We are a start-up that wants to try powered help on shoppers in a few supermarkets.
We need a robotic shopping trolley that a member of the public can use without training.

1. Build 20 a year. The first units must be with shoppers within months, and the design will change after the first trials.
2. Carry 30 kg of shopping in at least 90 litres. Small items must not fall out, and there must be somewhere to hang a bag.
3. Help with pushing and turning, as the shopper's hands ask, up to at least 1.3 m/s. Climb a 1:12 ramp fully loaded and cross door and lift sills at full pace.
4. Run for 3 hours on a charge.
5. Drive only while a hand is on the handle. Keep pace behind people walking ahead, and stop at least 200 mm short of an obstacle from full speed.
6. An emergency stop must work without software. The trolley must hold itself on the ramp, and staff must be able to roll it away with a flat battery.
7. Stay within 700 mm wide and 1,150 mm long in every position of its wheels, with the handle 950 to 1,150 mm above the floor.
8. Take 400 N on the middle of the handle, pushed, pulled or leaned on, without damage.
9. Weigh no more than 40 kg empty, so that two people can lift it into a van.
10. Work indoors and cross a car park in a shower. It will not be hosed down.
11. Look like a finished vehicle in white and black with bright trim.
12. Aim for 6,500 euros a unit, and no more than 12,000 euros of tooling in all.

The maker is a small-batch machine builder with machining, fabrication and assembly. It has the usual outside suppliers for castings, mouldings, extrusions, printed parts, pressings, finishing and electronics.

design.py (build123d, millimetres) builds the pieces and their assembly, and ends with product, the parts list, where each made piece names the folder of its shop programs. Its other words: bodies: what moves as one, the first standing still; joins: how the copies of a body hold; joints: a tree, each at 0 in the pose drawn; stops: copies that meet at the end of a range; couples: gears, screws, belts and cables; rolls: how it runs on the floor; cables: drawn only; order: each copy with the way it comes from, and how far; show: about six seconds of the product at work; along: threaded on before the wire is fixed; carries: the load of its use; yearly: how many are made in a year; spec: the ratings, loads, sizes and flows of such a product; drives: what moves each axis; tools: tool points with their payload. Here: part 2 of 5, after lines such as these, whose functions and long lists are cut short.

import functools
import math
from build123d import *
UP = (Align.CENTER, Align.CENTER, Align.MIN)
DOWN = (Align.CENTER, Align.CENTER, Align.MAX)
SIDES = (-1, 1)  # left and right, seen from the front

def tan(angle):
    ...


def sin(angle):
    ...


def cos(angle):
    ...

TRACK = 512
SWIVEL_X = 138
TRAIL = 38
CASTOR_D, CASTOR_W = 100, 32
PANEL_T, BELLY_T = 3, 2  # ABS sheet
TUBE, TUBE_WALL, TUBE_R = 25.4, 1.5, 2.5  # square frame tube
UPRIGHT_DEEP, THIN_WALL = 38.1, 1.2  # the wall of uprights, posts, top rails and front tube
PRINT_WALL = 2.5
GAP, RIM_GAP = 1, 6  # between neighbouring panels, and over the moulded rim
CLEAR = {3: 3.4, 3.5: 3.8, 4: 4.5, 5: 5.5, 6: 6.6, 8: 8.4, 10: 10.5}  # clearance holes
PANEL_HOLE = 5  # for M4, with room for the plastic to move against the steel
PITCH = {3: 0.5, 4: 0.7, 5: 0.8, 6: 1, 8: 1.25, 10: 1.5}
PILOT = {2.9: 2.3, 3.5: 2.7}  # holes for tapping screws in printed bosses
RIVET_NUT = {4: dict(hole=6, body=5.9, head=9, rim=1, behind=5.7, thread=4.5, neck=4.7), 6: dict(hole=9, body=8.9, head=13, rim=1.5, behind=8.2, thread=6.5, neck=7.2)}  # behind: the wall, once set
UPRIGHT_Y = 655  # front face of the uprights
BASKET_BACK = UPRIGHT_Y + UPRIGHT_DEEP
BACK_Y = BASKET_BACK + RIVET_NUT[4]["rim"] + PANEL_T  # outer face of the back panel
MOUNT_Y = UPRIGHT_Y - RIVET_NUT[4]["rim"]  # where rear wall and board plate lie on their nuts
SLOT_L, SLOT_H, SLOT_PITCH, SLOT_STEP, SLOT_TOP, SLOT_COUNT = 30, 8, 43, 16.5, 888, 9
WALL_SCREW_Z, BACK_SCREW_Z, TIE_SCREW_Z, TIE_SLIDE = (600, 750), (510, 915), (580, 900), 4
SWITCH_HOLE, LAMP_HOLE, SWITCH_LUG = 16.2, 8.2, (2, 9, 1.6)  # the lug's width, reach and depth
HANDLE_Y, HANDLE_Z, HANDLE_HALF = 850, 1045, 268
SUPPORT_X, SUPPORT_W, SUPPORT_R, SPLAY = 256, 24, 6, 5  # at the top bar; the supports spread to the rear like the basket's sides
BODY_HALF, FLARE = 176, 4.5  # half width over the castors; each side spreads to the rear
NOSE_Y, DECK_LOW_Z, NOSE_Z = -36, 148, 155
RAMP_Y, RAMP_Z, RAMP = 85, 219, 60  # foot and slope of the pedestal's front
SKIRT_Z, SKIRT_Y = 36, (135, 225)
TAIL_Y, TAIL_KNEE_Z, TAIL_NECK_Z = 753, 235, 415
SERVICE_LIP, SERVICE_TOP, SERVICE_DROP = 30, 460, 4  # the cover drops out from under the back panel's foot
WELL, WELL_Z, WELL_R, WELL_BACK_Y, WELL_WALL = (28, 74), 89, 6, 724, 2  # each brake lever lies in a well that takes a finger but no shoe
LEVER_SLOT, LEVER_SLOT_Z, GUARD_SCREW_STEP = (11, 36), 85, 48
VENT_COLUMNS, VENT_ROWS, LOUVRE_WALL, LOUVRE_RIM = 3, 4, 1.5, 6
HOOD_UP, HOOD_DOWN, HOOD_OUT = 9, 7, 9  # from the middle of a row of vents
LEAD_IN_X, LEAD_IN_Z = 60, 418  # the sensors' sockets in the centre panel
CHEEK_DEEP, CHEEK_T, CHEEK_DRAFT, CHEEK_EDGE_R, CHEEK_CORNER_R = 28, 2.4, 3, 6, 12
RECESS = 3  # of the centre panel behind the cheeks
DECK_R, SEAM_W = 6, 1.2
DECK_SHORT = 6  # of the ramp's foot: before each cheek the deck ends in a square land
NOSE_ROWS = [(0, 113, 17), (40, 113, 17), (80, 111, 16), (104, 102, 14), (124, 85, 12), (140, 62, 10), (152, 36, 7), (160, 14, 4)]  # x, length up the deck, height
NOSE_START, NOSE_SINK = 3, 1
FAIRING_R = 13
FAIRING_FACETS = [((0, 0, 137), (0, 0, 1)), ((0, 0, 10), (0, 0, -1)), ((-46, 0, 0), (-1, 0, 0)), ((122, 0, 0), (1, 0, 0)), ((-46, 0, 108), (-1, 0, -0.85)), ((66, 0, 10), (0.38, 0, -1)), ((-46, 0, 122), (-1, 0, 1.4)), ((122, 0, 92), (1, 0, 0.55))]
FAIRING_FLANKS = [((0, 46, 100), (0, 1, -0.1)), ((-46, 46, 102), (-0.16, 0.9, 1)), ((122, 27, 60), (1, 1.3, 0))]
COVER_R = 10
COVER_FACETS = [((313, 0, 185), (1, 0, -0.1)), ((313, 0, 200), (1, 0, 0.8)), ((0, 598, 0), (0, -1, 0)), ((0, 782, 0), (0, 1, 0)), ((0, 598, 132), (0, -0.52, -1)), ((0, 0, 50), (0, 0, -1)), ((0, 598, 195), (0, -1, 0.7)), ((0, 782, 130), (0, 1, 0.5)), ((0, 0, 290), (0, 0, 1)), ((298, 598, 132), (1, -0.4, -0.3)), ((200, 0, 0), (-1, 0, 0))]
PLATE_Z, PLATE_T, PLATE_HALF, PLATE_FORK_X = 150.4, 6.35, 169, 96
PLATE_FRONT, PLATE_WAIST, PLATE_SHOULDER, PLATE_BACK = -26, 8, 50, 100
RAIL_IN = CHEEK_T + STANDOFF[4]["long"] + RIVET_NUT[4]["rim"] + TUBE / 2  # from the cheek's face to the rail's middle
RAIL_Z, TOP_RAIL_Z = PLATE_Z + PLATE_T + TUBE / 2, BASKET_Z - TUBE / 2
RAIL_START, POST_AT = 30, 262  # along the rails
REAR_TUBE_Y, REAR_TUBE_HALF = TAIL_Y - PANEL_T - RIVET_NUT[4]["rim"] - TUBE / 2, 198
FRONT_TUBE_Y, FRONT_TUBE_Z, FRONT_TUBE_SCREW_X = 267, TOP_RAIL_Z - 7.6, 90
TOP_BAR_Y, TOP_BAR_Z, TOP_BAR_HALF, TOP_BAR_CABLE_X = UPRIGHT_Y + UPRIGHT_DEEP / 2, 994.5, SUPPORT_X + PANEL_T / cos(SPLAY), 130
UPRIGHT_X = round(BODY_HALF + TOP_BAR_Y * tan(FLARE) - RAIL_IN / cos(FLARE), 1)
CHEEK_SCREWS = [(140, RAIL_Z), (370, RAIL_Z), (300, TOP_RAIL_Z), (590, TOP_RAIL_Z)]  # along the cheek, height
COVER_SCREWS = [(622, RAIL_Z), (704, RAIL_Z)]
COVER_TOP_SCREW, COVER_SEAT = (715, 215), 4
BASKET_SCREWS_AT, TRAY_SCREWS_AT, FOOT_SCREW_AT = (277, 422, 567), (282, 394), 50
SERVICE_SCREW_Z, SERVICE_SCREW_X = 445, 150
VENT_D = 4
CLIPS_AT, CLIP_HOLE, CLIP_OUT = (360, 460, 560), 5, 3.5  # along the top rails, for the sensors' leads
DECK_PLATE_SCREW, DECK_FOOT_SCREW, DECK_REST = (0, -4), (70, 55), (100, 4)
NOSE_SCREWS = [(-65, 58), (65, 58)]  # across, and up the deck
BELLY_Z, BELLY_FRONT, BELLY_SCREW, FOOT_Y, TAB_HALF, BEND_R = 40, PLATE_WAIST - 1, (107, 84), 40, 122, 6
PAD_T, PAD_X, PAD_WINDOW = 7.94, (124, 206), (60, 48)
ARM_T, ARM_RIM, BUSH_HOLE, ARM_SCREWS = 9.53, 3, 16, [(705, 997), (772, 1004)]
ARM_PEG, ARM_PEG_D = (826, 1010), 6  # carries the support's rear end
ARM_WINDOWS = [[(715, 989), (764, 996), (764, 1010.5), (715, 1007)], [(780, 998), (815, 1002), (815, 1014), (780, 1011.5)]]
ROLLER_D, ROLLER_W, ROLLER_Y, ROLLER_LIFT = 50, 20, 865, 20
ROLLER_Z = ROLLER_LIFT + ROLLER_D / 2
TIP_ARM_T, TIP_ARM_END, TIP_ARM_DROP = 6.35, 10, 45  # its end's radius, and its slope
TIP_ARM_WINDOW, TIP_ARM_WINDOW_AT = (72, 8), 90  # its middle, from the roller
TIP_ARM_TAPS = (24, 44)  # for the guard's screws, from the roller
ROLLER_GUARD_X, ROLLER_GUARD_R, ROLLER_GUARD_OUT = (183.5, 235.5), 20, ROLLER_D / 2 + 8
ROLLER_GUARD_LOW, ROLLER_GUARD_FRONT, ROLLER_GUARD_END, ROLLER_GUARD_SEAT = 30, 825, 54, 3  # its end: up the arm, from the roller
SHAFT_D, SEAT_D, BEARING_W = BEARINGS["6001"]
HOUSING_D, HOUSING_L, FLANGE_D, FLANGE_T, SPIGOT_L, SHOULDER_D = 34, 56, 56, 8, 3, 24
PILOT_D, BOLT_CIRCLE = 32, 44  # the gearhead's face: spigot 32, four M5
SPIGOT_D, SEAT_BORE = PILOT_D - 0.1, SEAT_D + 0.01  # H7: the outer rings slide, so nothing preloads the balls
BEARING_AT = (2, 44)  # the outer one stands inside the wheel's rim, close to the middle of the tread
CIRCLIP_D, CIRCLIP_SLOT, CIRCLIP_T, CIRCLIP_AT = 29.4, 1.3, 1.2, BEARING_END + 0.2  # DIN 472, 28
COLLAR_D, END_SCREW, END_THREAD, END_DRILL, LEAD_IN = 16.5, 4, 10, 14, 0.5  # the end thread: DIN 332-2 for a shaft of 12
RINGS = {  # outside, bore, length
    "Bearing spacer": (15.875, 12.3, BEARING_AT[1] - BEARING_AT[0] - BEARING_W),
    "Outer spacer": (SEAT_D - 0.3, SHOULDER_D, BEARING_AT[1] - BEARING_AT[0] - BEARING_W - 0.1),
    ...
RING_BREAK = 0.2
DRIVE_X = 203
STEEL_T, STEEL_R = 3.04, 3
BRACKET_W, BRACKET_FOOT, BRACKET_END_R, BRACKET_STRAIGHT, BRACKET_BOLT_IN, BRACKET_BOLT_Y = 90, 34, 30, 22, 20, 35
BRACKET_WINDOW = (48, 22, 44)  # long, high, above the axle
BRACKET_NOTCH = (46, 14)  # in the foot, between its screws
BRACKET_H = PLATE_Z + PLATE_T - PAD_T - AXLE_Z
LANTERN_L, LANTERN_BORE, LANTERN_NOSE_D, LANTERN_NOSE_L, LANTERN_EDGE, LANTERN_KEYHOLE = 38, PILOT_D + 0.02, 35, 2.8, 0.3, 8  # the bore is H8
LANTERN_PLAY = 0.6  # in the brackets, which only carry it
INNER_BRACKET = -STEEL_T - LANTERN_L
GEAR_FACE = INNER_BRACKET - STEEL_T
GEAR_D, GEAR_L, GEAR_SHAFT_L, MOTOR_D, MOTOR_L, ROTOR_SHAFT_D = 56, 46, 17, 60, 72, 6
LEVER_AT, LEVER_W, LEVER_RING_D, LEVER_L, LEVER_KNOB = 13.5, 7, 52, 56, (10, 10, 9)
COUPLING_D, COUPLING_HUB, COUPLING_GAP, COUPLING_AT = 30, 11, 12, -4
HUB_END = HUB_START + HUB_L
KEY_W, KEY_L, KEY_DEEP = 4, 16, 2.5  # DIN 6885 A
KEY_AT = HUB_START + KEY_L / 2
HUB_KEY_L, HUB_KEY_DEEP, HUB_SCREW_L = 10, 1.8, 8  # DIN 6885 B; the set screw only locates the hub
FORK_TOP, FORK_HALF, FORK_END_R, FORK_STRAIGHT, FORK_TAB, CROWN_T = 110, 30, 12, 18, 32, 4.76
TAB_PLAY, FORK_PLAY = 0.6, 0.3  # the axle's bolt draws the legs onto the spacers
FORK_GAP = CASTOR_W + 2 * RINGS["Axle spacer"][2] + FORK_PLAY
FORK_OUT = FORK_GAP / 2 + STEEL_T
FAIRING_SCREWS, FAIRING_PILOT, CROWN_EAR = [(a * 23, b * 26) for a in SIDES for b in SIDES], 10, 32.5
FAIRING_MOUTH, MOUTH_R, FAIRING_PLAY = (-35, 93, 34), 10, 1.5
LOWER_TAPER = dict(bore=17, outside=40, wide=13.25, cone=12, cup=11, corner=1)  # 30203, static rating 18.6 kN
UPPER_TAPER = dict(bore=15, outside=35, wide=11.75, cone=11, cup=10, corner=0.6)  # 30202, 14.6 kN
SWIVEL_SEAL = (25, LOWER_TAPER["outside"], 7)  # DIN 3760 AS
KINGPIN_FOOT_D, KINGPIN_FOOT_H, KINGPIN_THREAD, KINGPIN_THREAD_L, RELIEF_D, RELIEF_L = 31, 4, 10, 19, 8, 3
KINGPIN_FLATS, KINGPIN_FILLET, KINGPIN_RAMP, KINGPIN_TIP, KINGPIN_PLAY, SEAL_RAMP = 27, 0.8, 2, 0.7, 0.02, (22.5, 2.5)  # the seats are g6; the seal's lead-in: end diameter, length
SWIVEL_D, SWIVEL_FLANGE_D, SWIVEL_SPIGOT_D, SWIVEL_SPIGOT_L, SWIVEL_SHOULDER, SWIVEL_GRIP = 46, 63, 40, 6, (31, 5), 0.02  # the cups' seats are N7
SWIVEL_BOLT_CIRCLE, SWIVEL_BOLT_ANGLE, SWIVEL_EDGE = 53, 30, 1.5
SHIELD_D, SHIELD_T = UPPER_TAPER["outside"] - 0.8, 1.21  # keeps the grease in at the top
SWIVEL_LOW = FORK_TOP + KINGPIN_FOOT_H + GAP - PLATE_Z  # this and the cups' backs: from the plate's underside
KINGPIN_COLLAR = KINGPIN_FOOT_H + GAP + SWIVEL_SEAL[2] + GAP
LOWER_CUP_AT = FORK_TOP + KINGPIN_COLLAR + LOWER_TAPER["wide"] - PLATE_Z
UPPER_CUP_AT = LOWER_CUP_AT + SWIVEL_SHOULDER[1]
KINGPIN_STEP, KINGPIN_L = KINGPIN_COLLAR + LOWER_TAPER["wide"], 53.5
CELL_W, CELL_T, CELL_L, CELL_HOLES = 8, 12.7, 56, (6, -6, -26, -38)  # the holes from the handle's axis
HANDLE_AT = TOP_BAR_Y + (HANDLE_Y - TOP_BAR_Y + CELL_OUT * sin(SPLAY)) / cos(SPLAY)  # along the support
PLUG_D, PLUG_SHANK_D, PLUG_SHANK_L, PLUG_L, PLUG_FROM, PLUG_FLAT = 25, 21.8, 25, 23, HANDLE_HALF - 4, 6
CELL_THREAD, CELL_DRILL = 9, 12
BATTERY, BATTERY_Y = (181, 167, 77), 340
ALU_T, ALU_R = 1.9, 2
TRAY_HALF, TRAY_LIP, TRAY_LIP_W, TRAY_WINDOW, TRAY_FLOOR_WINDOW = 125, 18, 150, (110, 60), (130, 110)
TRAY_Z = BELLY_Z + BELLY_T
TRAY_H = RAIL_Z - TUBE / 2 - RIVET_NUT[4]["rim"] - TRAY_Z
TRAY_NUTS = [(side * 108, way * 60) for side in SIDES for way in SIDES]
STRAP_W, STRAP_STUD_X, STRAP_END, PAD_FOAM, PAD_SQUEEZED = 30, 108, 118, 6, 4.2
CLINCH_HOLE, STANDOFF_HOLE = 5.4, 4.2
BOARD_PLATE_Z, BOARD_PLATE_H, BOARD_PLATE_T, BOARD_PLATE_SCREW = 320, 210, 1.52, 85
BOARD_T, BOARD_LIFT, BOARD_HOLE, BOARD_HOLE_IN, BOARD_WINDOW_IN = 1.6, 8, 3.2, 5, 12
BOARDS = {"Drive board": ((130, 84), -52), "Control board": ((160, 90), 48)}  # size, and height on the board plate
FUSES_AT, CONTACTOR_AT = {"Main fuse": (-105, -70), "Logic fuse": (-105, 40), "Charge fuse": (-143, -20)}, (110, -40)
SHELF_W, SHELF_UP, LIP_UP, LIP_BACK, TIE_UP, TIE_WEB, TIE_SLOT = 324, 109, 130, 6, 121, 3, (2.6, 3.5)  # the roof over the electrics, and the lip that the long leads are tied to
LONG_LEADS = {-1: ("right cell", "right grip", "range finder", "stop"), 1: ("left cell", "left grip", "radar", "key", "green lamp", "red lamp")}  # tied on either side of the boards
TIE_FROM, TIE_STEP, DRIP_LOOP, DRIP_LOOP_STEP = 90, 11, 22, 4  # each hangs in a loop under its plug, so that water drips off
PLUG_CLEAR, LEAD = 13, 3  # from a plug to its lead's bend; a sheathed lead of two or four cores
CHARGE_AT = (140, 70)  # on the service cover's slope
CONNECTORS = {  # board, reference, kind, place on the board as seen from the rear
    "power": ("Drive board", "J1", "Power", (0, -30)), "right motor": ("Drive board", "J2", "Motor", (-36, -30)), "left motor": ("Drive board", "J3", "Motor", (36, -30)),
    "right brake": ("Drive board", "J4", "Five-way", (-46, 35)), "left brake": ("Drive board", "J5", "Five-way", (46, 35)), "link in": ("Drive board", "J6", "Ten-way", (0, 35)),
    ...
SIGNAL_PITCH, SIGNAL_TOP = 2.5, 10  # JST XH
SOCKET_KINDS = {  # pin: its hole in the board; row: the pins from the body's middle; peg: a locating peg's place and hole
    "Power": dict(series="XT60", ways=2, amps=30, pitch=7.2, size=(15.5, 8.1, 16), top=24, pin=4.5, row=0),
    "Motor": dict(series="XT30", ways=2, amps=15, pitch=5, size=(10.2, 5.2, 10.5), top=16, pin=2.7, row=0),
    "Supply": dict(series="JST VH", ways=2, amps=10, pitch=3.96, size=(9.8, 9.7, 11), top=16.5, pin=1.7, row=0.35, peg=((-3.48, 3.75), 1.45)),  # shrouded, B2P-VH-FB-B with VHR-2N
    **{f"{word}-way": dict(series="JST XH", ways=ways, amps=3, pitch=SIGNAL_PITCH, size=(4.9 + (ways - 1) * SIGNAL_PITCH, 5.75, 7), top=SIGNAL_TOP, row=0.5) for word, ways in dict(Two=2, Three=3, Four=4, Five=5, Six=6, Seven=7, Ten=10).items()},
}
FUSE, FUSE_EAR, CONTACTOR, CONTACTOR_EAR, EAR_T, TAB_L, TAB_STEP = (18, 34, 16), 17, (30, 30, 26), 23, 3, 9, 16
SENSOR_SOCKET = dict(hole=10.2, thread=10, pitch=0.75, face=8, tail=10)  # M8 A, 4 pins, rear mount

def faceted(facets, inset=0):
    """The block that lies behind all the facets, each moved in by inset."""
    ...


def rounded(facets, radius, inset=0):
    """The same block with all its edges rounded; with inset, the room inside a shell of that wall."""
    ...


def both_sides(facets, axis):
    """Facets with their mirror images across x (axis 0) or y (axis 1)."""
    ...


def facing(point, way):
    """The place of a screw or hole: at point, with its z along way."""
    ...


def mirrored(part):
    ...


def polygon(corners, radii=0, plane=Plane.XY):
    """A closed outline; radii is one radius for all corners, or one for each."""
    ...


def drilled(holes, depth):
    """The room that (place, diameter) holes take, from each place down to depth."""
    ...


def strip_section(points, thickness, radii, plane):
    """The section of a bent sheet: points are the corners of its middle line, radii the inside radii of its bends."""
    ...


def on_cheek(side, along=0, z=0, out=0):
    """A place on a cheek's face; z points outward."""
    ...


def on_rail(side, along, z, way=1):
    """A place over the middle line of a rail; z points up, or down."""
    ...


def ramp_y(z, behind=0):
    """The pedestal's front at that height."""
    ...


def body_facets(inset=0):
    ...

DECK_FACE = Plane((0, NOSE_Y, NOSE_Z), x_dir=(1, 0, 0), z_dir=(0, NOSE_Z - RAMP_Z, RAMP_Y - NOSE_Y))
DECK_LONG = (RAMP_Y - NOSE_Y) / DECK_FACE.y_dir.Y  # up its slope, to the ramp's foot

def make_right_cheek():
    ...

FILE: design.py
def make_left_cheek():
    return mirrored(make_right_cheek())


def between_cheeks(points, holes, thickness=PANEL_T):
    """A bent panel along those (y, z) corners, as wide as the room between the cheeks."""
    with BuildPart() as panel:
        extrude(strip_section(points, thickness, [BEND_R] * len(points), Plane.YZ), amount=TRACK / 2, both=True)
        add(faceted(body_facets(CHEEK_DEEP + GAP)), mode=Mode.INTERSECT)
        add(drilled(holes, thickness + 0.5), mode=Mode.SUBTRACT)
    return panel.part


FOOT_Z, TAB_Z = [z + TUBE / 2 + RIVET_NUT[4]["rim"] + PANEL_T for z in (RAIL_Z, FRONT_TUBE_Z)]
CENTRE_SEATS = [on_rail(side, FOOT_SCREW_AT, FOOT_Z) for side in SIDES] + [Pos(side * FRONT_TUBE_SCREW_X, FRONT_TUBE_Y, TAB_Z) for side in SIDES]
BELLY_SEATS = [facing((side * BELLY_SCREW[0], BELLY_SCREW[1], PLATE_Z - BELLY_T), (0, 0, -1)) for side in SIDES] + [facing((x, BATTERY_Y + y, BELLY_Z), (0, 0, -1)) for x, y in TRAY_NUTS]
DECK_SEATS = [facing((*DECK_PLATE_SCREW, PLATE_Z + PLATE_T), (0, 0, -1)), *[facing((side * DECK_FOOT_SCREW[0], DECK_FOOT_SCREW[1], FOOT_Z), (0, 0, -1)) for side in SIDES]]
SERVICE_SEATS = [facing((side * x, y, z), (0, 1, 0)) for x, y, z in ((UPRIGHT_X, BACK_Y, SERVICE_SCREW_Z), (SERVICE_SCREW_X, TAIL_Y, RAIL_Z)) for side in SIDES]
SERVICE_LINE = [(TAIL_Y - SERVICE_LIP, BELLY_Z - PANEL_T / 2), (TAIL_Y - PANEL_T / 2, BELLY_Z - PANEL_T / 2), (TAIL_Y - PANEL_T / 2, TAIL_KNEE_Z), (BACK_Y - PANEL_T / 2, TAIL_NECK_Z), (BACK_Y - PANEL_T / 2, SERVICE_TOP)]
SERVICE_FACE = Plane((0, *SERVICE_LINE[2]), x_dir=(-1, 0, 0), z_dir=(0, TAIL_NECK_Z - TAIL_KNEE_Z, TAIL_Y - BACK_Y)).offset(PANEL_T / 2)
CHARGE_PLACE = Location(SERVICE_FACE) * Pos(-CHARGE_AT[0], CHARGE_AT[1])
LOUVRE_PLACE = Location(SERVICE_FACE) * Pos(0, CHARGE_AT[1])
LEAD_INS = [facing((side * LEAD_IN_X, ramp_y(LEAD_IN_Z, RECESS), LEAD_IN_Z), (0, -sin(RAMP), cos(RAMP))) for side in SIDES]
GUARD_SEATS = [facing((0, TAIL_Y, WELL_Z + way * GUARD_SCREW_STEP / 2), (0, 1, 0)) for way in SIDES]
LEVER_X = DRIVE_X + GEAR_FACE - GEAR_L - MOTOR_L - LEVER_AT


def make_centre_panel():
    """The pedestal's recessed front; its foot lies on the rails and its tab on the front tube."""
    low, high = FOOT_Z - PANEL_T / 2, TAB_Z - PANEL_T / 2
    knee = ramp_y(high, RECESS + PANEL_T / 2)
    with BuildPart() as panel:
        add(between_cheeks([(FOOT_Y, low), (ramp_y(low, RECESS + PANEL_T / 2), low), (knee, high), (FRONT_TUBE_Y + TUBE / 2, high)], [*[(seat, PANEL_HOLE) for seat in CENTRE_SEATS], *[(seat * Pos(0, 0, PANEL_T), CLEAR[4]) for seat in DECK_SEATS[1:]], *[(place, SENSOR_SOCKET["hole"]) for place in LEAD_INS]]))
        for side in SIDES:  # clear of the top rails
            with Locations((side * (TAB_HALF + 50), knee + 14, high)):
                Box(100, 100, 2 * PANEL_T, align=(Align.CENTER, Align.MIN, Align.CENTER), mode=Mode.SUBTRACT)
    return panel.part


def make_belly_pan():
    """Closes the underside."""
    high, low = PLATE_Z - BELLY_T / 2, BELLY_Z + BELLY_T / 2
    with BuildPart() as pan:
        add(between_cheeks([(BELLY_FRONT, high), (SKIRT_Y[0] + 2, high), (SKIRT_Y[1], low), (TAIL_Y - PANEL_T - BEND_R - GAP, low)], [(seat, PANEL_HOLE) for seat in BELLY_SEATS], BELLY_T))
        with Locations(*[(side * SWIVEL_X, 0, high) for side in SIDES]):  # clear of the swivels' flanges
            Cylinder(SWIVEL_FLANGE_D / 2 + 2 * GAP, 2 * BELLY_T, mode=Mode.SUBTRACT)
    return pan.part


def make_service_cover():
    """Closes the pedestal's rear and carries the charge socket; its lip holds up the belly pan."""
    with BuildPart() as cover:
        add(between_cheeks(SERVICE_LINE, [*[(seat, PANEL_HOLE) for seat in SERVICE_SEATS], *[(seat, CLEAR[3.5]) for seat in GUARD_SEATS], (CHARGE_PLACE, SWITCH_HOLE)]))
        with Locations((0, TAIL_Y, RAIL_Z + TUBE / 2 + SERVICE_DROP + GAP)), GridLocations(2 * (REAR_TUBE_HALF - 2 * GAP + TUBE), 0, 2, 1):  # clear of the anti-tip arms
            Box(2 * TUBE, 3 * SERVICE_LIP, TAIL_KNEE_Z, align=DOWN, mode=Mode.SUBTRACT)
        with BuildSketch(Plane.XZ.offset(-TAIL_Y)):  # the brake levers' wells
            with Locations(*[(side * LEVER_X, WELL_Z) for side in SIDES]):
                RectangleRounded(*WELL, WELL_R)
        extrude(amount=PANEL_T, mode=Mode.SUBTRACT)
        with BuildSketch(Plane(LOUVRE_PLACE)):  # cooling air
            with GridLocations(SLOT_PITCH, SLOT_STEP, VENT_COLUMNS, VENT_ROWS):
                SlotOverall(SLOT_L, SLOT_H / 2)
        extrude(amount=-PANEL_T - 0.5, mode=Mode.SUBTRACT)
    return cover.part


def make_lever_guard():
    """Two wells behind the service cover, with a finger's room over and under each brake lever."""
    face, wells = Plane.XZ.offset(PANEL_T - TAIL_Y), [(side * LEVER_X, WELL_Z) for side in SIDES]
    deep = TAIL_Y - PANEL_T - WELL_BACK_Y
    with BuildPart() as guard:
        with BuildSketch(face):
            with Locations(*wells):
                RectangleRounded(WELL[0] + 2 * WELL_WALL, WELL[1] + 2 * WELL_WALL, WELL_R + WELL_WALL)
        extrude(amount=deep + WELL_WALL)
        with BuildSketch(face):
            with Locations((0, WELL_Z)):
                Rectangle(2 * LEVER_X, WELL[1] - 2 * WELL_R)
        extrude(amount=PRINT_WALL)
        with Locations(*[seat * Pos(0, 0, -PANEL_T) for seat in GUARD_SEATS]):
            Cylinder(4.5, 13, align=DOWN)
            Cylinder(PILOT[3.5] / 2, 13, align=DOWN, mode=Mode.SUBTRACT)
        with BuildSketch(face):
            with Locations(*wells):
                RectangleRounded(*WELL, WELL_R)
        extrude(amount=deep, mode=Mode.SUBTRACT)
        with BuildSketch(face):
            with Locations(*[(side * LEVER_X, LEVER_SLOT_Z) for side in SIDES]):
                RectangleRounded(*LEVER_SLOT, 1)
        extrude(amount=deep + WELL_WALL, mode=Mode.SUBTRACT)
    return guard.part


def make_louvre():
    """Lies on z = 0 with y up the cover's slope: a hood over each row of vents, open only downward."""
    half = ((VENT_COLUMNS - 1) * SLOT_PITCH + SLOT_L) / 2 + GAP
    rows = [(k - (VENT_ROWS - 1) / 2) * SLOT_STEP for k in range(VENT_ROWS)]
    thinner = 1 - LOUVRE_WALL * math.hypot(HOOD_UP + HOOD_DOWN, HOOD_OUT) / (HOOD_UP + HOOD_DOWN) / HOOD_OUT
    hood = lambda y, share: polygon([(y - HOOD_DOWN, 0), (y - HOOD_DOWN + share * (HOOD_UP + HOOD_DOWN), 0), (y - HOOD_DOWN, share * HOOD_OUT)], 0, Plane.YZ)
    with BuildPart() as louvre:
        with BuildSketch():
            RectangleRounded(2 * (half + LOUVRE_RIM), 2 * (rows[-1] + HOOD_DOWN + LOUVRE_RIM), 4)
        extrude(amount=LOUVRE_WALL)
        for y in rows:
            extrude(hood(y, 1), amount=half + LOUVRE_WALL, both=True)
            extrude(hood(y, thinner), amount=half, both=True, mode=Mode.SUBTRACT)
    return louvre.part


def make_deck():
    """The low front of the pedestal, over the castor plate."""
    facets = [*body_facets(), ((0, NOSE_Y, 0), (0, -1, 0)), (DECK_FACE.origin, DECK_FACE.z_dir), ((0, 0, DECK_LOW_Z - 50), (0, 0, -1)), ((0, RAMP_Y + 50, 0), (0, 1, 0))]
    ramp = lambda behind: ((0, ramp_y(RAMP_Z, behind), RAMP_Z), (0, -sin(RAMP), cos(RAMP)))
    land = (DECK_FACE.from_local_coords((0, DECK_LONG - DECK_SHORT)), -DECK_FACE.y_dir)
    with BuildPart() as deck:
        add(rounded(facets, DECK_R))
        add(rounded(facets, DECK_R, PRINT_WALL), mode=Mode.SUBTRACT)
        with BuildPart() as bosses:
            with Locations(*[seat.position for seat in DECK_SEATS], *[(side * DECK_REST[0], DECK_REST[1], PLATE_Z + PLATE_T) for side in SIDES]):
                Cylinder(4.5, RAMP_Z - PLATE_Z, align=UP)
            split(bisect_by=DECK_FACE.offset(-PRINT_WALL / 2), keep=Keep.BOTTOM)
        split(bisect_by=Plane.XY.offset(DECK_LOW_Z))
        split(bisect_by=Plane.XZ.offset(-RAMP_Y - 1), keep=Keep.TOP)
        add(faceted([ramp(RECESS - GAP)]), mode=Mode.SUBTRACT)
        for point, way in body_facets(CHEEK_DEEP + GAP):  # it stops short of the cheeks
            for end in (ramp(-2 * GAP), land):
                add(faceted([end, (point, tuple(-c for c in way))]), mode=Mode.SUBTRACT)
        for side in SIDES:  # the cheeks' seams run on to the nose
            with Locations(Location(DECK_FACE) * Pos(side * (BODY_HALF + RAMP_Y * tan(FLARE) - CHEEK_DEEP - GAP / 2), DECK_LONG) * Rot(0, 0, -side * FLARE)):
                Box(SEAM_W, 170, SEAM_W, mode=Mode.SUBTRACT)
        add(drilled([(seat, PILOT[3.5]) for seat in DECK_SEATS], 11), mode=Mode.SUBTRACT)
        add(drilled([(Location(DECK_FACE) * Pos(*at), CLEAR[3.5]) for at in NOSE_SCREWS], PRINT_WALL + 1), mode=Mode.SUBTRACT)
    return deck.part


def nose_body(wall=0):
    """The nose as a solid dome on z = 0, y running up the deck; with wall, the room under it."""
    rows = [row for row in NOSE_ROWS if row[2] > 2 * wall]
    with BuildPart() as dome:
        for x, long, high in [(-x, long, high) for x, long, high in rows[:0:-1]] + rows:
            with BuildSketch(Plane.YZ.offset(x)):
                with Locations((NOSE_START + long / 2, 0)):
                    Ellipse(long / 2 - 1.8 * wall, high - wall)
        loft()
    return dome.part


def make_nose():
    with BuildPart() as nose:
        add(nose_body())
        add(nose_body(PRINT_WALL), mode=Mode.SUBTRACT)
        split(bisect_by=Plane.XY.offset(NOSE_SINK))
        with Locations(*[(*at, NOSE_SINK) for at in NOSE_SCREWS]):
            Cylinder(4.5, NOSE_ROWS[2][2] - NOSE_SINK - 0.5, align=UP)
            Cylinder(PILOT[3.5] / 2, 11.5, align=UP, mode=Mode.SUBTRACT)
    return nose.part


# ================================================================ wheel covers
def make_fairing():
    """Swivels with the fork, and goes on over the finished wheel: the floor is z = 0 and the tail points to +x."""
    facets = FAIRING_FACETS + both_sides(FAIRING_FLANKS, 1)
    top, throat = FAIRING_FACETS[0][0][2], SWIVEL_D / 2 + FAIRING_PLAY
    with BuildPart() as fairing:
        with Locations(*[(x, y, FORK_TOP) for x, y in FAIRING_SCREWS]):
            Cylinder(4.5, top - FORK_TOP, align=UP)
        add(rounded(facets, FAIRING_R, PRINT_WALL / 2), mode=Mode.INTERSECT)
        with BuildPart():
            add(rounded(facets, FAIRING_R))
            with Locations((0, 0, FORK_TOP)):  # a collar hides the swivel
                Cylinder(throat + PRINT_WALL, top - FORK_TOP, align=UP)
            add(rounded(facets, FAIRING_R, PRINT_WALL), mode=Mode.SUBTRACT)
        with BuildSketch():  # the wheel's mouth
            with Locations(((FAIRING_MOUTH[0] + FAIRING_MOUTH[1]) / 2, 0)):
                RectangleRounded(FAIRING_MOUTH[1] - FAIRING_MOUTH[0], 2 * FAIRING_MOUTH[2], MOUTH_R)
        extrude(amount=CASTOR_D, mode=Mode.SUBTRACT)
        with Locations((0, 0, FORK_TOP)):
            Cylinder(throat, top, align=UP, mode=Mode.SUBTRACT)
        add(drilled([(facing((x, y, FORK_TOP), (0, 0, -1)), PILOT[3.5]) for x, y in FAIRING_SCREWS], FAIRING_PILOT), mode=Mode.SUBTRACT)
    return fairing.part


@functools.cache
def make_right_wheel_cover():
    """Lies on the cheek, open below; two screws sit deep in wells, and a third comes from inside."""
    wells, boss = [on_cheek(1, *at) for at in COVER_SCREWS], on_cheek(1, *COVER_TOP_SCREW)
    low, slope = COVER_FACETS[4], COVER_FACETS[5]
    open_below = [facet for facet in COVER_FACETS if facet not in (low, slope)] + [((0, 0, 0), (0, 0, -1))]
    with BuildPart() as cover:
        with Locations(*wells):
            Cylinder(7.5, 120, align=UP)
        with Locations(boss):
            Cylinder(4.5, 120, align=UP)
            Cylinder(PILOT[3.5] / 2, 13, align=UP, mode=Mode.SUBTRACT)
        add(rounded(open_below, COVER_R, PRINT_WALL / 2), mode=Mode.INTERSECT)
        with BuildPart():
            add(rounded(open_below, COVER_R))
            add(rounded(open_below, COVER_R, PRINT_WALL), mode=Mode.SUBTRACT)
        for point, way in (low, slope):
            split(bisect_by=Plane(point, z_dir=way), keep=Keep.BOTTOM)
        split(bisect_by=Plane(on_cheek(1)))
        with Locations(*wells):
            Cylinder(CLEAR[4] / 2, COVER_SEAT, align=UP, mode=Mode.SUBTRACT)
            with Locations((0, 0, COVER_SEAT)):
                Cylinder(5, 120, align=UP, mode=Mode.SUBTRACT)
    return cover.part


def make_left_wheel_cover():
    return mirrored(make_right_wheel_cover())


# ================================================================ frame: welded from tube
def tube(start, end, holes=(), deep=TUBE, high=TUBE, wall=TUBE_WALL, skew=(0, 0)):
    """A frame tube along x, deep across y and high across z. Its ends are skewed about y; holes are (x, the wall that faces that way, diameter)."""
    with BuildPart() as part:
        with BuildSketch(Plane.YZ.offset(start - TUBE)):
            RectangleRounded(deep, high, TUBE_R)
            offset(amount=-wall, mode=Mode.SUBTRACT)
        extrude(amount=end - start + 2 * TUBE)
        split(bisect_by=Plane((start, 0, 0), z_dir=(1, 0, -tan(skew[0]))))
        split(bisect_by=Plane((end, 0, 0), z_dir=(-1, 0, tan(skew[1]))))
        if holes:
            add(drilled([(wall_place(x, way, deep, high), d) for x, way, d in holes], wall + 1), mode=Mode.SUBTRACT)
    return part.part


def wall_place(x, way, deep, high):
    return facing((x, way[1] * deep / 2, way[2] * high / 2), way)


def along_rail(y):
    """How far along a rail its middle line reaches that y."""
    return (y - RAIL_IN * sin(FLARE)) / cos(FLARE)


def rail_x(y):
    return BODY_HALF + y * tan(FLARE) - RAIL_IN / cos(FLARE)


def other_hand(spec):
    """The mirror image of a tube's sizes."""
    return dict(spec, start=-spec["end"], end=-spec["start"], holes=[(-x, way, d) for x, way, d in spec["holes"]], skew=(-spec["skew"][1], -spec["skew"][0]))


PLUS_Y, MINUS_Y, PLUS_Z, MINUS_Z = (0, 1, 0), (0, -1, 0), (0, 0, 1), (0, 0, -1)
M4_NUT_HOLE, M6_NUT_HOLE = RIVET_NUT[4]["hole"], RIVET_NUT[6]["hole"]
RAIL_TOP = RAIL_Z + TUBE / 2
FRONT_TUBE_HALF = rail_x(FRONT_TUBE_Y) - TUBE / 2 / cos(FLARE)
BOARD_PLATE_SCREW_Z = [BOARD_PLATE_Z + way * BOARD_PLATE_SCREW for way in SIDES]
RIGHT_BASE_RAIL = dict(start=RAIL_START, end=along_rail(REAR_TUBE_Y - TUBE / 2), skew=(0, FLARE), holes=[*[(x, PLUS_Z, M4_NUT_HOLE) for x, z in CHEEK_SCREWS + COVER_SCREWS if z == RAIL_Z], *[(x, MINUS_Y, M4_NUT_HOLE) for x in TRAY_SCREWS_AT], (FOOT_SCREW_AT, PLUS_Y, M4_NUT_HOLE)])
RIGHT_TOP_RAIL = dict(start=POST_AT - TUBE / 2, end=along_rail(UPRIGHT_Y), wall=THIN_WALL, skew=(0, FLARE), holes=[*[(x, PLUS_Z, M4_NUT_HOLE) for x, z in CHEEK_SCREWS if z == TOP_RAIL_Z], *[(x, PLUS_Y, M6_NUT_HOLE) for x in BASKET_SCREWS_AT], *[(x, MINUS_Z, CLIP_HOLE) for x in CLIPS_AT]])
TUBES = {
    "Right base rail": RIGHT_BASE_RAIL,
    "Left base rail": other_hand(RIGHT_BASE_RAIL),
    "Right top rail": RIGHT_TOP_RAIL,
    "Left top rail": other_hand(RIGHT_TOP_RAIL),
    "Post": dict(start=0, end=TOP_RAIL_Z - RAIL_Z - TUBE, wall=THIN_WALL, holes=[(TUBE, PLUS_Y, VENT_D)]),
    "Upright": dict(start=0, end=TOP_BAR_Z - RAIL_Z - TUBE, deep=UPRIGHT_DEEP, wall=THIN_WALL, holes=[*[(z - RAIL_TOP, MINUS_Y, M4_NUT_HOLE) for z in (*BOARD_PLATE_SCREW_Z, *WALL_SCREW_Z)], *[(z - RAIL_TOP, PLUS_Y, M4_NUT_HOLE) for z in (SERVICE_SCREW_Z, *BACK_SCREW_Z)]]),
    "Front tube": dict(start=-FRONT_TUBE_HALF, end=FRONT_TUBE_HALF, wall=THIN_WALL, skew=(-FLARE, FLARE), holes=[(side * FRONT_TUBE_SCREW_X, MINUS_Y, M4_NUT_HOLE) for side in SIDES]),
    "Rear tube": dict(start=-REAR_TUBE_HALF, end=REAR_TUBE_HALF, holes=[(side * SERVICE_SCREW_X, PLUS_Y, M4_NUT_HOLE) for side in SIDES]),
    "Top bar": dict(start=-TOP_BAR_HALF, end=TOP_BAR_HALF, high=UPRIGHT_DEEP, skew=(-SPLAY, SPLAY), holes=[(side * TOP_BAR_CABLE_X, PLUS_Y, BUSH_HOLE) for side in SIDES]),  # as deep as the uprights, which are welded to it all round
}


def make_right_base_rail():
    return tube(**TUBES["Right base rail"])


def make_left_base_rail():
    return tube(**TUBES["Left base rail"])


def make_right_top_rail():
    return tube(**TUBES["Right top rail"])


def make_left_top_rail():
    return tube(**TUBES["Left top rail"])


def make_post():
    return tube(**TUBES["Post"])


def make_upright():
    return tube(**TUBES["Upright"])


def make_front_tube():
    return tube(**TUBES["Front tube"])


def make_rear_tube():
    return tube(**TUBES["Rear tube"])


def make_top_bar():
    return tube(**TUBES["Top bar"])


def bolt_circle(diameter, count, start):
    return [(diameter / 2 * cos(start + k * 360 / count), diameter / 2 * sin(start + k * 360 / count)) for k in range(count)]


THROUGH_BOLTS = bolt_circle(BOLT_CIRCLE, 4, 45)
SWIVEL_BOLTS = [at for way in SIDES for at in bolt_circle(SWIVEL_BOLT_CIRCLE, 2, way * SWIVEL_BOLT_ANGLE)]
PLATE_HOLES = [(DECK_PLATE_SCREW, CLEAR[4]), *[((side * SWIVEL_X + x, y), CLEAR[5]) for side in SIDES for x, y in SWIVEL_BOLTS]]
PLATE_TAPS = [(side * BELLY_SCREW[0], BELLY_SCREW[1]) for side in SIDES]
PAD_MIDDLE = (PAD_X[0] + PAD_X[1]) / 2
PAD_TAPS = [(DRIVE_X + at - BRACKET_BOLT_IN - PAD_MIDDLE, way * BRACKET_BOLT_Y) for at in (0, INNER_BRACKET) for way in SIDES]


def make_castor_plate():
    edge = lambda y: rail_x(y) + TUBE / 2 + 4
    half = [(PLATE_HALF, PLATE_FRONT), (PLATE_HALF + (PLATE_SHOULDER - PLATE_FRONT) * tan(FLARE), PLATE_SHOULDER), (edge(PLATE_SHOULDER), PLATE_SHOULDER), (edge(PLATE_BACK), PLATE_BACK), (PLATE_FORK_X, PLATE_BACK), (PLATE_FORK_X, PLATE_WAIST)]
    with BuildPart() as plate:
        with BuildSketch():
            add(polygon(half + [(-x, y) for x, y in half[::-1]], 5))
            with Locations(*[(side * SWIVEL_X, 0) for side in SIDES]):
                Circle(SWIVEL_SPIGOT_D / 2 + 0.2, mode=Mode.SUBTRACT)
            for at, d in PLATE_HOLES:
                with Locations(at):
                    Circle(d / 2, mode=Mode.SUBTRACT)
            with Locations(*PLATE_TAPS):
                Circle(4 / 2, mode=Mode.SUBTRACT)
        extrude(amount=PLATE_T)
    return plate.part


def make_drive_pad():
    with BuildPart() as pad:
        with BuildSketch():
            RectangleRounded(PAD_X[1] - PAD_X[0], BRACKET_W + 2, 6)
            RectangleRounded(*PAD_WINDOW, 8, mode=Mode.SUBTRACT)
            with Locations(*PAD_TAPS):
                Circle(6 / 2, mode=Mode.SUBTRACT)
        extrude(amount=PAD_T)
    return pad.part


CELL_FACE = HANDLE_AT + PLUG_FLAT
ARM_TAPS = [facing((CELL_FACE, HANDLE_Z + z, ARM_T / 2), (1, 0, 0)) for z in CELL_HOLES[2:]]

def make_anti_tip_arm():
    """Drawn with the trolley's y and z as x and y; its head caps the rear tube."""
    front, low, high = REAR_TUBE_Y - TUBE / 2, RAIL_Z - TUBE / 2, RAIL_Z + TUBE / 2
    end = [(Pos(ROLLER_Y, ROLLER_Z) * Rot(0, 0, -TIP_ARM_DROP) * Pos(TIP_ARM_END, way * TIP_ARM_END)).position for way in SIDES]
    corners = [(front, high), (front, low), (REAR_TUBE_Y + 2, low), *[(point.X, point.Y) for point in end], (TAIL_Y, high)]
    with BuildPart() as arm:
        with BuildSketch():
            add(polygon(corners, [TUBE_R, 0, 2, TIP_ARM_END - 1, TIP_ARM_END - 1, 6]))
            with Locations((ROLLER_Y, ROLLER_Z)):
                Circle(CLEAR[8] / 2, mode=Mode.SUBTRACT)
                with PolarLocations(TIP_ARM_WINDOW_AT, 1, 180 - TIP_ARM_DROP):
                    SlotOverall(*TIP_ARM_WINDOW, mode=Mode.SUBTRACT)
                for at in TIP_ARM_TAPS:
                    with PolarLocations(at, 1, 180 - TIP_ARM_DROP):
                        Circle(4 / 2, mode=Mode.SUBTRACT)
        extrude(amount=TIP_ARM_T)
    return arm.part


ROLLER_GUARD_SEATS = [facing((side * REAR_TUBE_HALF, ROLLER_Y - at * cos(TIP_ARM_DROP), ROLLER_Z + at * sin(TIP_ARM_DROP)), (-side, 0, 0)) for side in SIDES for at in TIP_ARM_TAPS]


@functools.cache
def make_right_roller_guard():
    """Turns a shoe aside; open below and toward the arm, with two screws in wells on the arm's inner face."""
    inner, outer = ROLLER_GUARD_X
    along, over = (0, -cos(TIP_ARM_DROP), sin(TIP_ARM_DROP)), (0, sin(TIP_ARM_DROP), cos(TIP_ARM_DROP))
    from_roller = lambda way, far: Vector(0, ROLLER_Y, ROLLER_Z) + Vector(*way) * far
    facets = [((inner, 0, 0), (-1, 0, 0)), ((outer, 0, 0), (1, 0, 0)), *[(from_roller(way, far), way) for way, far in ((PLUS_Y, ROLLER_GUARD_OUT), (over, ROLLER_GUARD_OUT), (MINUS_Y, 150), (MINUS_Z, 150))]]
    seats = ROLLER_GUARD_SEATS[len(TIP_ARM_TAPS) :]
    with BuildPart() as guard:
        add(rounded(facets, ROLLER_GUARD_R))
        add(rounded(facets, ROLLER_GUARD_R, PRINT_WALL), mode=Mode.SUBTRACT)
        split(bisect_by=Plane.XY.offset(ROLLER_GUARD_LOW))
        split(bisect_by=Plane((0, ROLLER_GUARD_FRONT, 0), z_dir=PLUS_Y))
        split(bisect_by=Plane(from_roller(along, ROLLER_GUARD_END), z_dir=along), keep=Keep.BOTTOM)
        with Locations(*seats):
            Cylinder(7.5, REAR_TUBE_HALF - inner - PRINT_WALL / 2, align=UP)
        with Locations(*seats):
            Cylinder(CLEAR[4] / 2, ROLLER_GUARD_SEAT, align=UP, mode=Mode.SUBTRACT)
            with Locations((0, 0, ROLLER_GUARD_SEAT)):
                Cylinder(5, 20, align=UP, mode=Mode.SUBTRACT)
    return guard.part


def make_left_roller_guard():
    return mirrored(make_right_roller_guard())


def make_handle_arm():
    """Drawn with the support's y and z as x and y. The load cell on its end is stronger than the uprights, so it needs no stop."""
    root, low, high = UPRIGHT_Y - ARM_RIM, TOP_BAR_Z - TUBE / 2 - ARM_RIM, TOP_BAR_Z + TUBE / 2 + ARM_RIM
    corners = [(root, low), (BASKET_BACK + ARM_RIM, low), (CELL_FACE, HANDLE_Z + CELL_HOLES[3] - 7), (CELL_FACE, HANDLE_Z + CELL_HOLES[2] + 6), (root, high)]
    with BuildPart() as arm:
        with BuildSketch():
            add(polygon(corners, [5, 10, 0, 0, 5]))
            with Locations((TOP_BAR_Y, TOP_BAR_Z)):
                Circle(BUSH_HOLE / 2, mode=Mode.SUBTRACT)
            with Locations(*ARM_SCREWS):
                Circle(CLEAR[3] / 2, mode=Mode.SUBTRACT)
            with Locations(ARM_PEG):
                Circle(CLEAR[ARM_PEG_D] / 2, mode=Mode.SUBTRACT)
            for window in ARM_WINDOWS:
                add(polygon(window, 4), mode=Mode.SUBTRACT)
        extrude(amount=ARM_T)
        add(drilled([(place, 4) for place in ARM_TAPS], CELL_DRILL), mode=Mode.SUBTRACT)
    return arm.part


# ================================================================ bearing unit, drive and castor
def turned(profile):
    """A round piece about z, from the (radius, z) corners of its half section."""
    with BuildPart() as part:
        revolve(polygon(profile, 0, Plane.XZ), Axis.Z)
    return part.part


def ring(outside, bore, length, edge=RING_BREAK):
    with BuildPart() as part:
        Cylinder(outside / 2, length, align=UP)
        if edge:
            chamfer(part.edges().filter_by(GeomType.CIRCLE), edge)
        Hole(bore / 2)
    return part.part


def make_bearing_spacer():
    return ring(*RINGS["Bearing spacer"])


def make_outer_spacer():
    return ring(*RINGS["Outer spacer"])


def make_wheel_spacer():
    return ring(*RINGS["Wheel spacer"])


def make_end_disc():
    return ring(*RINGS["End disc"])


def make_hub_spacer():
    return ring(*RINGS["Hub spacer"])


def make_axle_spacer():
    return ring(*RINGS["Axle spacer"])


def make_bearing_housing():
    """Holds two 6001 bearings between a shoulder and a circlip; the flange seats on z = 0."""
    with BuildPart() as housing:
        Cylinder(FLANGE_D / 2, FLANGE_T, align=UP)
        Cylinder(HOUSING_D / 2, HOUSING_L, align=UP)
        Cylinder(SPIGOT_D / 2, SPIGOT_L, align=DOWN)
        Hole(SHOULDER_D / 2)
        with Locations((0, 0, BEARING_AT[0])):
            Cylinder(SEAT_BORE / 2, HOUSING_L, align=UP, mode=Mode.SUBTRACT)
        with Locations((0, 0, CIRCLIP_AT)):
            Cylinder(CIRCLIP_D / 2, CIRCLIP_SLOT, align=UP, mode=Mode.SUBTRACT)
        circles = housing.edges().filter_by(GeomType.CIRCLE)
        chamfer([*circles.group_by(Axis.Z)[-1], circles.group_by(Axis.Z)[0].sort_by(SortBy.RADIUS)[-1], *circles.group_by(SortBy.RADIUS)[-1]], LEAD_IN)
        with Locations(*THROUGH_BOLTS):
            Hole(CLEAR[5] / 2)
    return housing.part


LANTERN_KEYHOLES = [facing((0, -FLANGE_D / 2, (LANTERN_L + way * (COUPLING_HUB + COUPLING_GAP)) / 2), MINUS_Y) for way in SIDES]


def make_lantern():
    """Guards the coupling and lines its shafts up: the gearhead's boss and the bearing housing's spigot share its bore."""
    with BuildPart() as lantern:
        Cylinder(FLANGE_D / 2, LANTERN_L, align=UP)
        chamfer(lantern.edges().filter_by(GeomType.CIRCLE), LEAD_IN)
        with Locations((0, 0, LANTERN_L / 2)):
            Cylinder(LANTERN_NOSE_D / 2, LANTERN_L + 2 * LANTERN_NOSE_L)
        Hole(LANTERN_BORE / 2)
        circles = lantern.edges().filter_by(GeomType.CIRCLE).group_by(Axis.Z)
        chamfer(circles[0] + circles[-1], LANTERN_EDGE)
        with Locations(*THROUGH_BOLTS):
            Hole(CLEAR[5] / 2)
        add(drilled([(place, LANTERN_KEYHOLE) for place in LANTERN_KEYHOLES], FLANGE_D / 2), mode=Mode.SUBTRACT)  # for the set screws' key
    return lantern.part


SHAFT_START, SHAFT_END = COUPLING_AT - COUPLING_HUB, HUB_END - 0.5


def hub_keyway(end, way):
    """The room of the coupling's key, open at a shaft's end; way is the side on which the shaft lies."""
    with BuildPart() as keyway:
        with BuildSketch(Plane((0, SHAFT_D / 2 - KEY_DEEP, end + way * (HUB_KEY_L - KEY_W) / 2), x_dir=PLUS_Z, z_dir=PLUS_Y)):
            SlotCenterToCenter(HUB_KEY_L + KEY_W, KEY_W)
        extrude(amount=SHAFT_D)
    return keyway.part


def make_drive_shaft():
    """Coupling stub, collar, and the seat of both bearings and the wheel."""
    with BuildPart() as shaft:
        with Locations((0, 0, SHAFT_START)):
            Cylinder(SHAFT_D / 2, SHAFT_END - SHAFT_START, align=UP)
        chamfer(shaft.edges().filter_by(GeomType.CIRCLE), LEAD_IN)
        with Locations((0, 0, COUPLING_AT)):
            Cylinder(COLLAR_D / 2, BEARING_AT[0] - COUPLING_AT, align=UP)
        add(hub_keyway(SHAFT_START, 1), mode=Mode.SUBTRACT)
        with BuildSketch(Plane((0, SHAFT_D / 2, KEY_AT), x_dir=PLUS_Z, z_dir=PLUS_Y)):
            SlotOverall(KEY_L, KEY_W)
        extrude(amount=KEY_DEEP, both=True, mode=Mode.SUBTRACT)
        with Locations((0, 0, SHAFT_END)):
            Hole(END_SCREW / 2, END_DRILL)
    return shaft.part


def make_kingpin():
    """Its foot stands on the fork's crown, z = 0; over it come the seal's land, both cones' seats and the set nut's thread."""
    land, lower, upper = SWIVEL_SEAL[0] / 2, (LOWER_TAPER["bore"] - KINGPIN_PLAY) / 2, UPPER_TAPER["bore"] / 2
    foot = [(0, 0), (KINGPIN_FOOT_D / 2, 0), (KINGPIN_FOOT_D / 2, KINGPIN_FOOT_H), (land, KINGPIN_FOOT_H), (land, KINGPIN_COLLAR - SEAL_RAMP[1]), (SEAL_RAMP[0] / 2, KINGPIN_COLLAR)]
    seats = [(lower, KINGPIN_COLLAR), (lower, KINGPIN_STEP), (upper, KINGPIN_STEP + KINGPIN_RAMP), (upper, KINGPIN_L), (0, KINGPIN_L)]
    with BuildPart() as pin:
        revolve(polygon(foot + seats, [0] * len(foot) + [KINGPIN_FILLET, 0, 0, 0, 0], Plane.XZ), Axis.Z)
        chamfer(pin.edges().group_by(Axis.Z)[-1], KINGPIN_TIP)
        Cylinder(RELIEF_D / 2, RELIEF_L, align=DOWN)
        with Locations((0, 0, -RELIEF_L)):
            Cylinder(KINGPIN_THREAD / 2, KINGPIN_THREAD_L - RELIEF_L, align=DOWN)
        chamfer(pin.edges().group_by(Axis.Z)[0], 1)
        with GridLocations(0, KINGPIN_FLATS + KINGPIN_FOOT_D, 1, 2):  # a spanner holds it against its nut
            Box(KINGPIN_FOOT_D, KINGPIN_FOOT_D, KINGPIN_FOOT_H, align=UP, mode=Mode.SUBTRACT)
    return pin.part


def make_swivel_housing():
    """Its flange lies under the castor plate, z = 0; the cups are pressed against a shoulder from both ends, and the seal after the lower one."""
    with BuildPart() as housing:
        Cylinder(SWIVEL_FLANGE_D / 2, FLANGE_T, align=DOWN)
        chamfer(housing.edges().group_by(Axis.Z)[0], SWIVEL_EDGE)
        Cylinder(SWIVEL_D / 2, -SWIVEL_LOW, align=DOWN)
        Cylinder(SWIVEL_SPIGOT_D / 2, SWIVEL_SPIGOT_L, align=UP)
        Hole(SWIVEL_SHOULDER[0] / 2)
        for taper, at, way in ((LOWER_TAPER, LOWER_CUP_AT, DOWN), (UPPER_TAPER, UPPER_CUP_AT, UP)):
            with Locations((0, 0, at)):
                Cylinder((taper["outside"] - SWIVEL_GRIP) / 2, -SWIVEL_LOW, align=way, mode=Mode.SUBTRACT)
        circles = housing.edges().filter_by(GeomType.CIRCLE).group_by(Axis.Z)
        chamfer(circles[0] + circles[-1], LEAD_IN)
        with Locations(*SWIVEL_BOLTS):
            Hole(5 / 2)
    return housing.part


def make_grease_shield():
    with BuildPart() as shield:
        Cylinder(SHIELD_D / 2, SHIELD_T, align=UP)
        Hole(UPPER_TAPER["bore"] / 2 + 0.1)
    return shield.part


def make_drive_bracket():
    """The axle is z and the outer face z = 0; the foot, at the top, points inboard."""
    leg = [(-BRACKET_W / 2, BRACKET_H + 1), (-BRACKET_W / 2, BRACKET_H - BRACKET_STRAIGHT), (-BRACKET_END_R + 1, -BRACKET_END_R), (BRACKET_END_R - 1, -BRACKET_END_R), (BRACKET_W / 2, BRACKET_H - BRACKET_STRAIGHT), (BRACKET_W / 2, BRACKET_H + 1)]
    middle = [(-BRACKET_END_R, -STEEL_T / 2), (BRACKET_H - STEEL_T / 2, -STEEL_T / 2), (BRACKET_H - STEEL_T / 2, -BRACKET_FOOT)]
    with BuildPart() as bracket:
        extrude(strip_section(middle, STEEL_T, [STEEL_R], Plane.YZ), amount=BRACKET_W, both=True)
        extrude(polygon(leg, [0, 10, 20, 20, 10, 0]), amount=BRACKET_FOOT + 1, both=True, mode=Mode.INTERSECT)
        with BuildSketch():
            with Locations((0, BRACKET_WINDOW[2])):
                SlotOverall(*BRACKET_WINDOW[:2])
            Circle((LANTERN_NOSE_D + LANTERN_PLAY) / 2)
            for angle in (45, 135):
                SlotCenterToCenter(BOLT_CIRCLE, CLEAR[5], rotation=angle)
        extrude(amount=-STEEL_T, mode=Mode.SUBTRACT)
        with BuildSketch(Plane.XZ.offset(-BRACKET_H)):
            with Locations((0, -BRACKET_FOOT)):
                RectangleRounded(BRACKET_NOTCH[0], 2 * BRACKET_NOTCH[1], 6)
        extrude(amount=STEEL_T, mode=Mode.SUBTRACT)
        add(drilled([(facing((way * BRACKET_BOLT_Y, BRACKET_H, -BRACKET_BOLT_IN), PLUS_Y), CLEAR[6]) for way in SIDES], STEEL_T), mode=Mode.SUBTRACT)
    return bracket.part


def make_fork_crown():
    """Its top is z = 0; the legs' tabs are welded into its two notches."""
    with BuildPart() as crown:
        with BuildSketch():
            RectangleRounded(2 * FORK_HALF, 2 * FORK_OUT, 1)
            ear = FORK_HALF - FORK_TAB / 2 - TAB_PLAY / 2
            with GridLocations(2 * FORK_HALF - ear, 0, 2, 1):  # ears for the fairing's screws
                RectangleRounded(ear, 2 * CROWN_EAR, 3)
            with GridLocations(0, FORK_GAP + 2 * FORK_OUT, 1, 2):
                Rectangle(FORK_TAB + TAB_PLAY, 2 * FORK_OUT, mode=Mode.SUBTRACT)
            Circle(CLEAR[10] / 2, mode=Mode.SUBTRACT)
            with Locations(*FAIRING_SCREWS):
                Circle(CLEAR[4] / 2, mode=Mode.SUBTRACT)
        extrude(amount=-CROWN_T)
    return crown.part


def make_fork_leg():
    """Drawn with the height over the floor as y; the wheel trails toward +x."""
    shoulder, low, tab = FORK_TOP - CROWN_T, CASTOR_D / 2 - FORK_END_R, FORK_TAB / 2
    corners = [(-tab, FORK_TOP), (-tab, shoulder), (-FORK_HALF, shoulder), (-FORK_HALF, FORK_TOP - FORK_STRAIGHT), (TRAIL - FORK_END_R / 2, low), (TRAIL + FORK_END_R + 4, low), (FORK_HALF, FORK_TOP - FORK_STRAIGHT), (FORK_HALF, shoulder), (tab, shoulder), (tab, FORK_TOP)]
    with BuildPart() as leg:
        with BuildSketch():
            add(polygon(corners, [0, 0, 0, 8, FORK_END_R, FORK_END_R - 2, 8, 0, 0, 0]))
            with Locations((TRAIL, CASTOR_D / 2)):
                Circle(CLEAR[8] / 2, mode=Mode.SUBTRACT)
        extrude(amount=STEEL_T)
    return leg.part


# ================================================================ battery tray and board plate
TRAY_PLACE = Pos(0, BATTERY_Y, TRAY_Z)
TRAY_SEATS = [on_rail(side, along, TRAY_Z + TRAY_H - ALU_T, -1) for side in SIDES for along in TRAY_SCREWS_AT]
BOARD_PLATE_PLACE = Location(Plane((0, MOUNT_Y, BOARD_PLATE_Z), x_dir=(-1, 0, 0), z_dir=PLUS_Y))
BOARD_PLACES = {name: BOARD_PLATE_PLACE * Pos(0, up, BOARD_LIFT - BOARD_PLATE_T) for name, (size, up) in BOARDS.items()}
BOARD_HOLES = {name: [(a * (size[0] / 2 - BOARD_HOLE_IN), b * (size[1] / 2 - BOARD_HOLE_IN)) for a in SIDES for b in SIDES] for name, (size, up) in BOARDS.items()}
BOARD_POSTS = [(x, y + BOARDS[name][1]) for name in BOARDS for x, y in BOARD_HOLES[name]]
PLATE_STUDS = [(x + way * FUSE_EAR, y) for x, y in FUSES_AT.values() for way in SIDES] + [(CONTACTOR_AT[0] + way * CONTACTOR_EAR, CONTACTOR_AT[1]) for way in SIDES]
LIP_FACE = BOARD_LIFT - BOARD_PLATE_T + BOARD_T + SIGNAL_TOP + PLUG_CLEAR - LEAD / 2
TIES_AT = {name: (side * (TIE_FROM + k * TIE_STEP), TIE_UP) for side, names in LONG_LEADS.items() for k, name in enumerate(names)}


def make_battery_tray():
    """Hangs under the rails, and ends flush with them so that it drops out between the cheeks; two lips hold the pack fore and aft."""
    half_long, wall, wing = BATTERY[1] / 2 - ALU_R + 0.5, TRAY_HALF - ALU_T / 2, TRAY_H - ALU_T / 2
    hat = [(-TRACK / 2, wing), (-wall, wing), (-wall, ALU_T / 2), (wall, ALU_T / 2), (wall, wing), (TRACK / 2, wing)]
    edge = [(rail_x(BATTERY_Y + y) + TUBE / 2, y) for y in (-half_long, half_long)]
    lip = half_long + ALU_R + ALU_T / 2
    with BuildPart() as tray:
        extrude(strip_section(hat, ALU_T, [ALU_R] * 4, Plane.XZ), amount=half_long - 2, both=True)
        extrude(polygon(edge + [(-x, y) for x, y in edge[::-1]]), amount=TRAY_H, dir=PLUS_Z, mode=Mode.INTERSECT)
        extrude(strip_section([(-lip, TRAY_LIP), (-lip, ALU_T / 2), (lip, ALU_T / 2), (lip, TRAY_LIP)], ALU_T, [ALU_R] * 2, Plane.YZ), amount=TRAY_LIP_W / 2, both=True)
        with BuildSketch(Plane.YZ):
            with Locations((0, TRAY_H / 2)):
                RectangleRounded(*TRAY_WINDOW, 12)
        extrude(amount=TRAY_HALF + 1, both=True, mode=Mode.SUBTRACT)
        with BuildSketch():
            RectangleRounded(*TRAY_FLOOR_WINDOW, 12)
        extrude(amount=ALU_T, mode=Mode.SUBTRACT)
        add(drilled([*[(Pos(x, y, ALU_T), CLINCH_HOLE) for x, y in TRAY_NUTS], *[(Pos(side * STRAP_STUD_X, 0, ALU_T), 4) for side in SIDES], *[(TRAY_PLACE.inverse() * seat, CLEAR[5]) for seat in TRAY_SEATS]], ALU_T), mode=Mode.SUBTRACT)
    return tray.part


def make_battery_strap():
    leg, top = BATTERY[0] / 2 + 0.5 + ALU_T / 2, BATTERY[2] + PAD_SQUEEZED + ALU_T / 2
    with BuildPart() as strap:
        extrude(strip_section([(-STRAP_END, ALU_T / 2), (-leg, ALU_T / 2), (-leg, top), (leg, top), (leg, ALU_T / 2), (STRAP_END, ALU_T / 2)], ALU_T, [ALU_R] * 4, Plane.XZ), amount=STRAP_W / 2, both=True)
        add(drilled([(Pos(side * STRAP_STUD_X, 0, ALU_T), CLEAR[4]) for side in SIDES], ALU_T), mode=Mode.SUBTRACT)
    return strap.part


def make_battery_pad():
    with BuildPart() as pad:
        with BuildSketch():
            RectangleRounded(BATTERY[0] - 20, STRAP_W, 2)
        extrude(amount=PAD_FOAM)
    return pad.part


def make_board_plate():
    """Its rear face, which lies on the uprights' nuts, is z = 0; a shelf at the top sheds drips past the electrics, and its lip takes the leads' weight."""
    half = BOARD_PLATE_T / 2
    shelf = [(BOARD_PLATE_H / 2, -half), (SHELF_UP, -half), (SHELF_UP, LIP_FACE - half), (LIP_UP, LIP_FACE - half), (LIP_UP + LIP_BACK, LIP_FACE - half - LIP_BACK)]  # the cut edge is turned away from the leads
    with BuildPart() as plate:
        extrude(strip_section(shelf, BOARD_PLATE_T, [ALU_R] * 3, Plane.YZ), amount=SHELF_W / 2, both=True)
        with BuildSketch(Plane.XY.offset(LIP_FACE)):
            with Locations(*TIES_AT.values()), GridLocations(TIE_WEB + TIE_SLOT[0], 0, 2, 1):
                RectangleRounded(*TIE_SLOT, 0.4)
        extrude(amount=-BOARD_PLATE_T, mode=Mode.SUBTRACT)
        with BuildSketch():
            RectangleRounded(2 * UPRIGHT_X + TUBE - 4, BOARD_PLATE_H, 6)
            with GridLocations(2 * UPRIGHT_X, 2 * BOARD_PLATE_SCREW, 2, 2):
                Circle(CLEAR[4] / 2, mode=Mode.SUBTRACT)
            for (long, high), z in BOARDS.values():
                with Locations((0, z)):
                    RectangleRounded(long - 2 * BOARD_WINDOW_IN, high - 2 * BOARD_WINDOW_IN, 10, mode=Mode.SUBTRACT)
            with Locations(*BOARD_POSTS):
                Circle(STANDOFF_HOLE / 2, mode=Mode.SUBTRACT)
            with Locations(*PLATE_STUDS):
                Circle(4 / 2, mode=Mode.SUBTRACT)
        extrude(amount=-BOARD_PLATE_T)
    return plate.part


def bare_board(name):
    with BuildPart() as board:
        with BuildSketch():
            Rectangle(*BOARDS[name][0])
            with Locations(*BOARD_HOLES[name]):
                Circle(BOARD_HOLE / 2, mode=Mode.SUBTRACT)
            for board_name, reference, kind, at in CONNECTORS.values():
                size = SOCKET_KINDS[kind]
                if board_name == name and "pin" in size:
                    with Locations(at), Locations((0, size["row"])), GridLocations(size["pitch"], 0, size["ways"], 1):
                        Circle(size["pin"] / 2, mode=Mode.SUBTRACT)
                    if "peg" in size:
                        with Locations(at), Locations(size["peg"][0]):
                            Circle(size["peg"][1] / 2, mode=Mode.SUBTRACT)
        extrude(amount=BOARD_T)
    return board.part


def make_drive_board():
    return bare_board("Drive board")


def make_control_board():
    return bare_board("Control board")


# ================================================================ bought: fasteners
def socket_screw(d, length, head, key):
    """head is the half section of the head, from the shank outward and up."""
    tip = 0.6 * PITCH[d]
    with BuildPart() as screw:
        add(turned([(0, -length), (d / 2 - tip, -length), (d / 2, tip - length), (d / 2, 0), *head, (0, head[-1][1])]))
        with BuildSketch(Plane.XY.offset(head[-1][1])):
            RegularPolygon(key / 2, 6, major_radius=False)
        extrude(amount=-0.55 * head[-1][1], mode=Mode.SUBTRACT)
    return screw.part
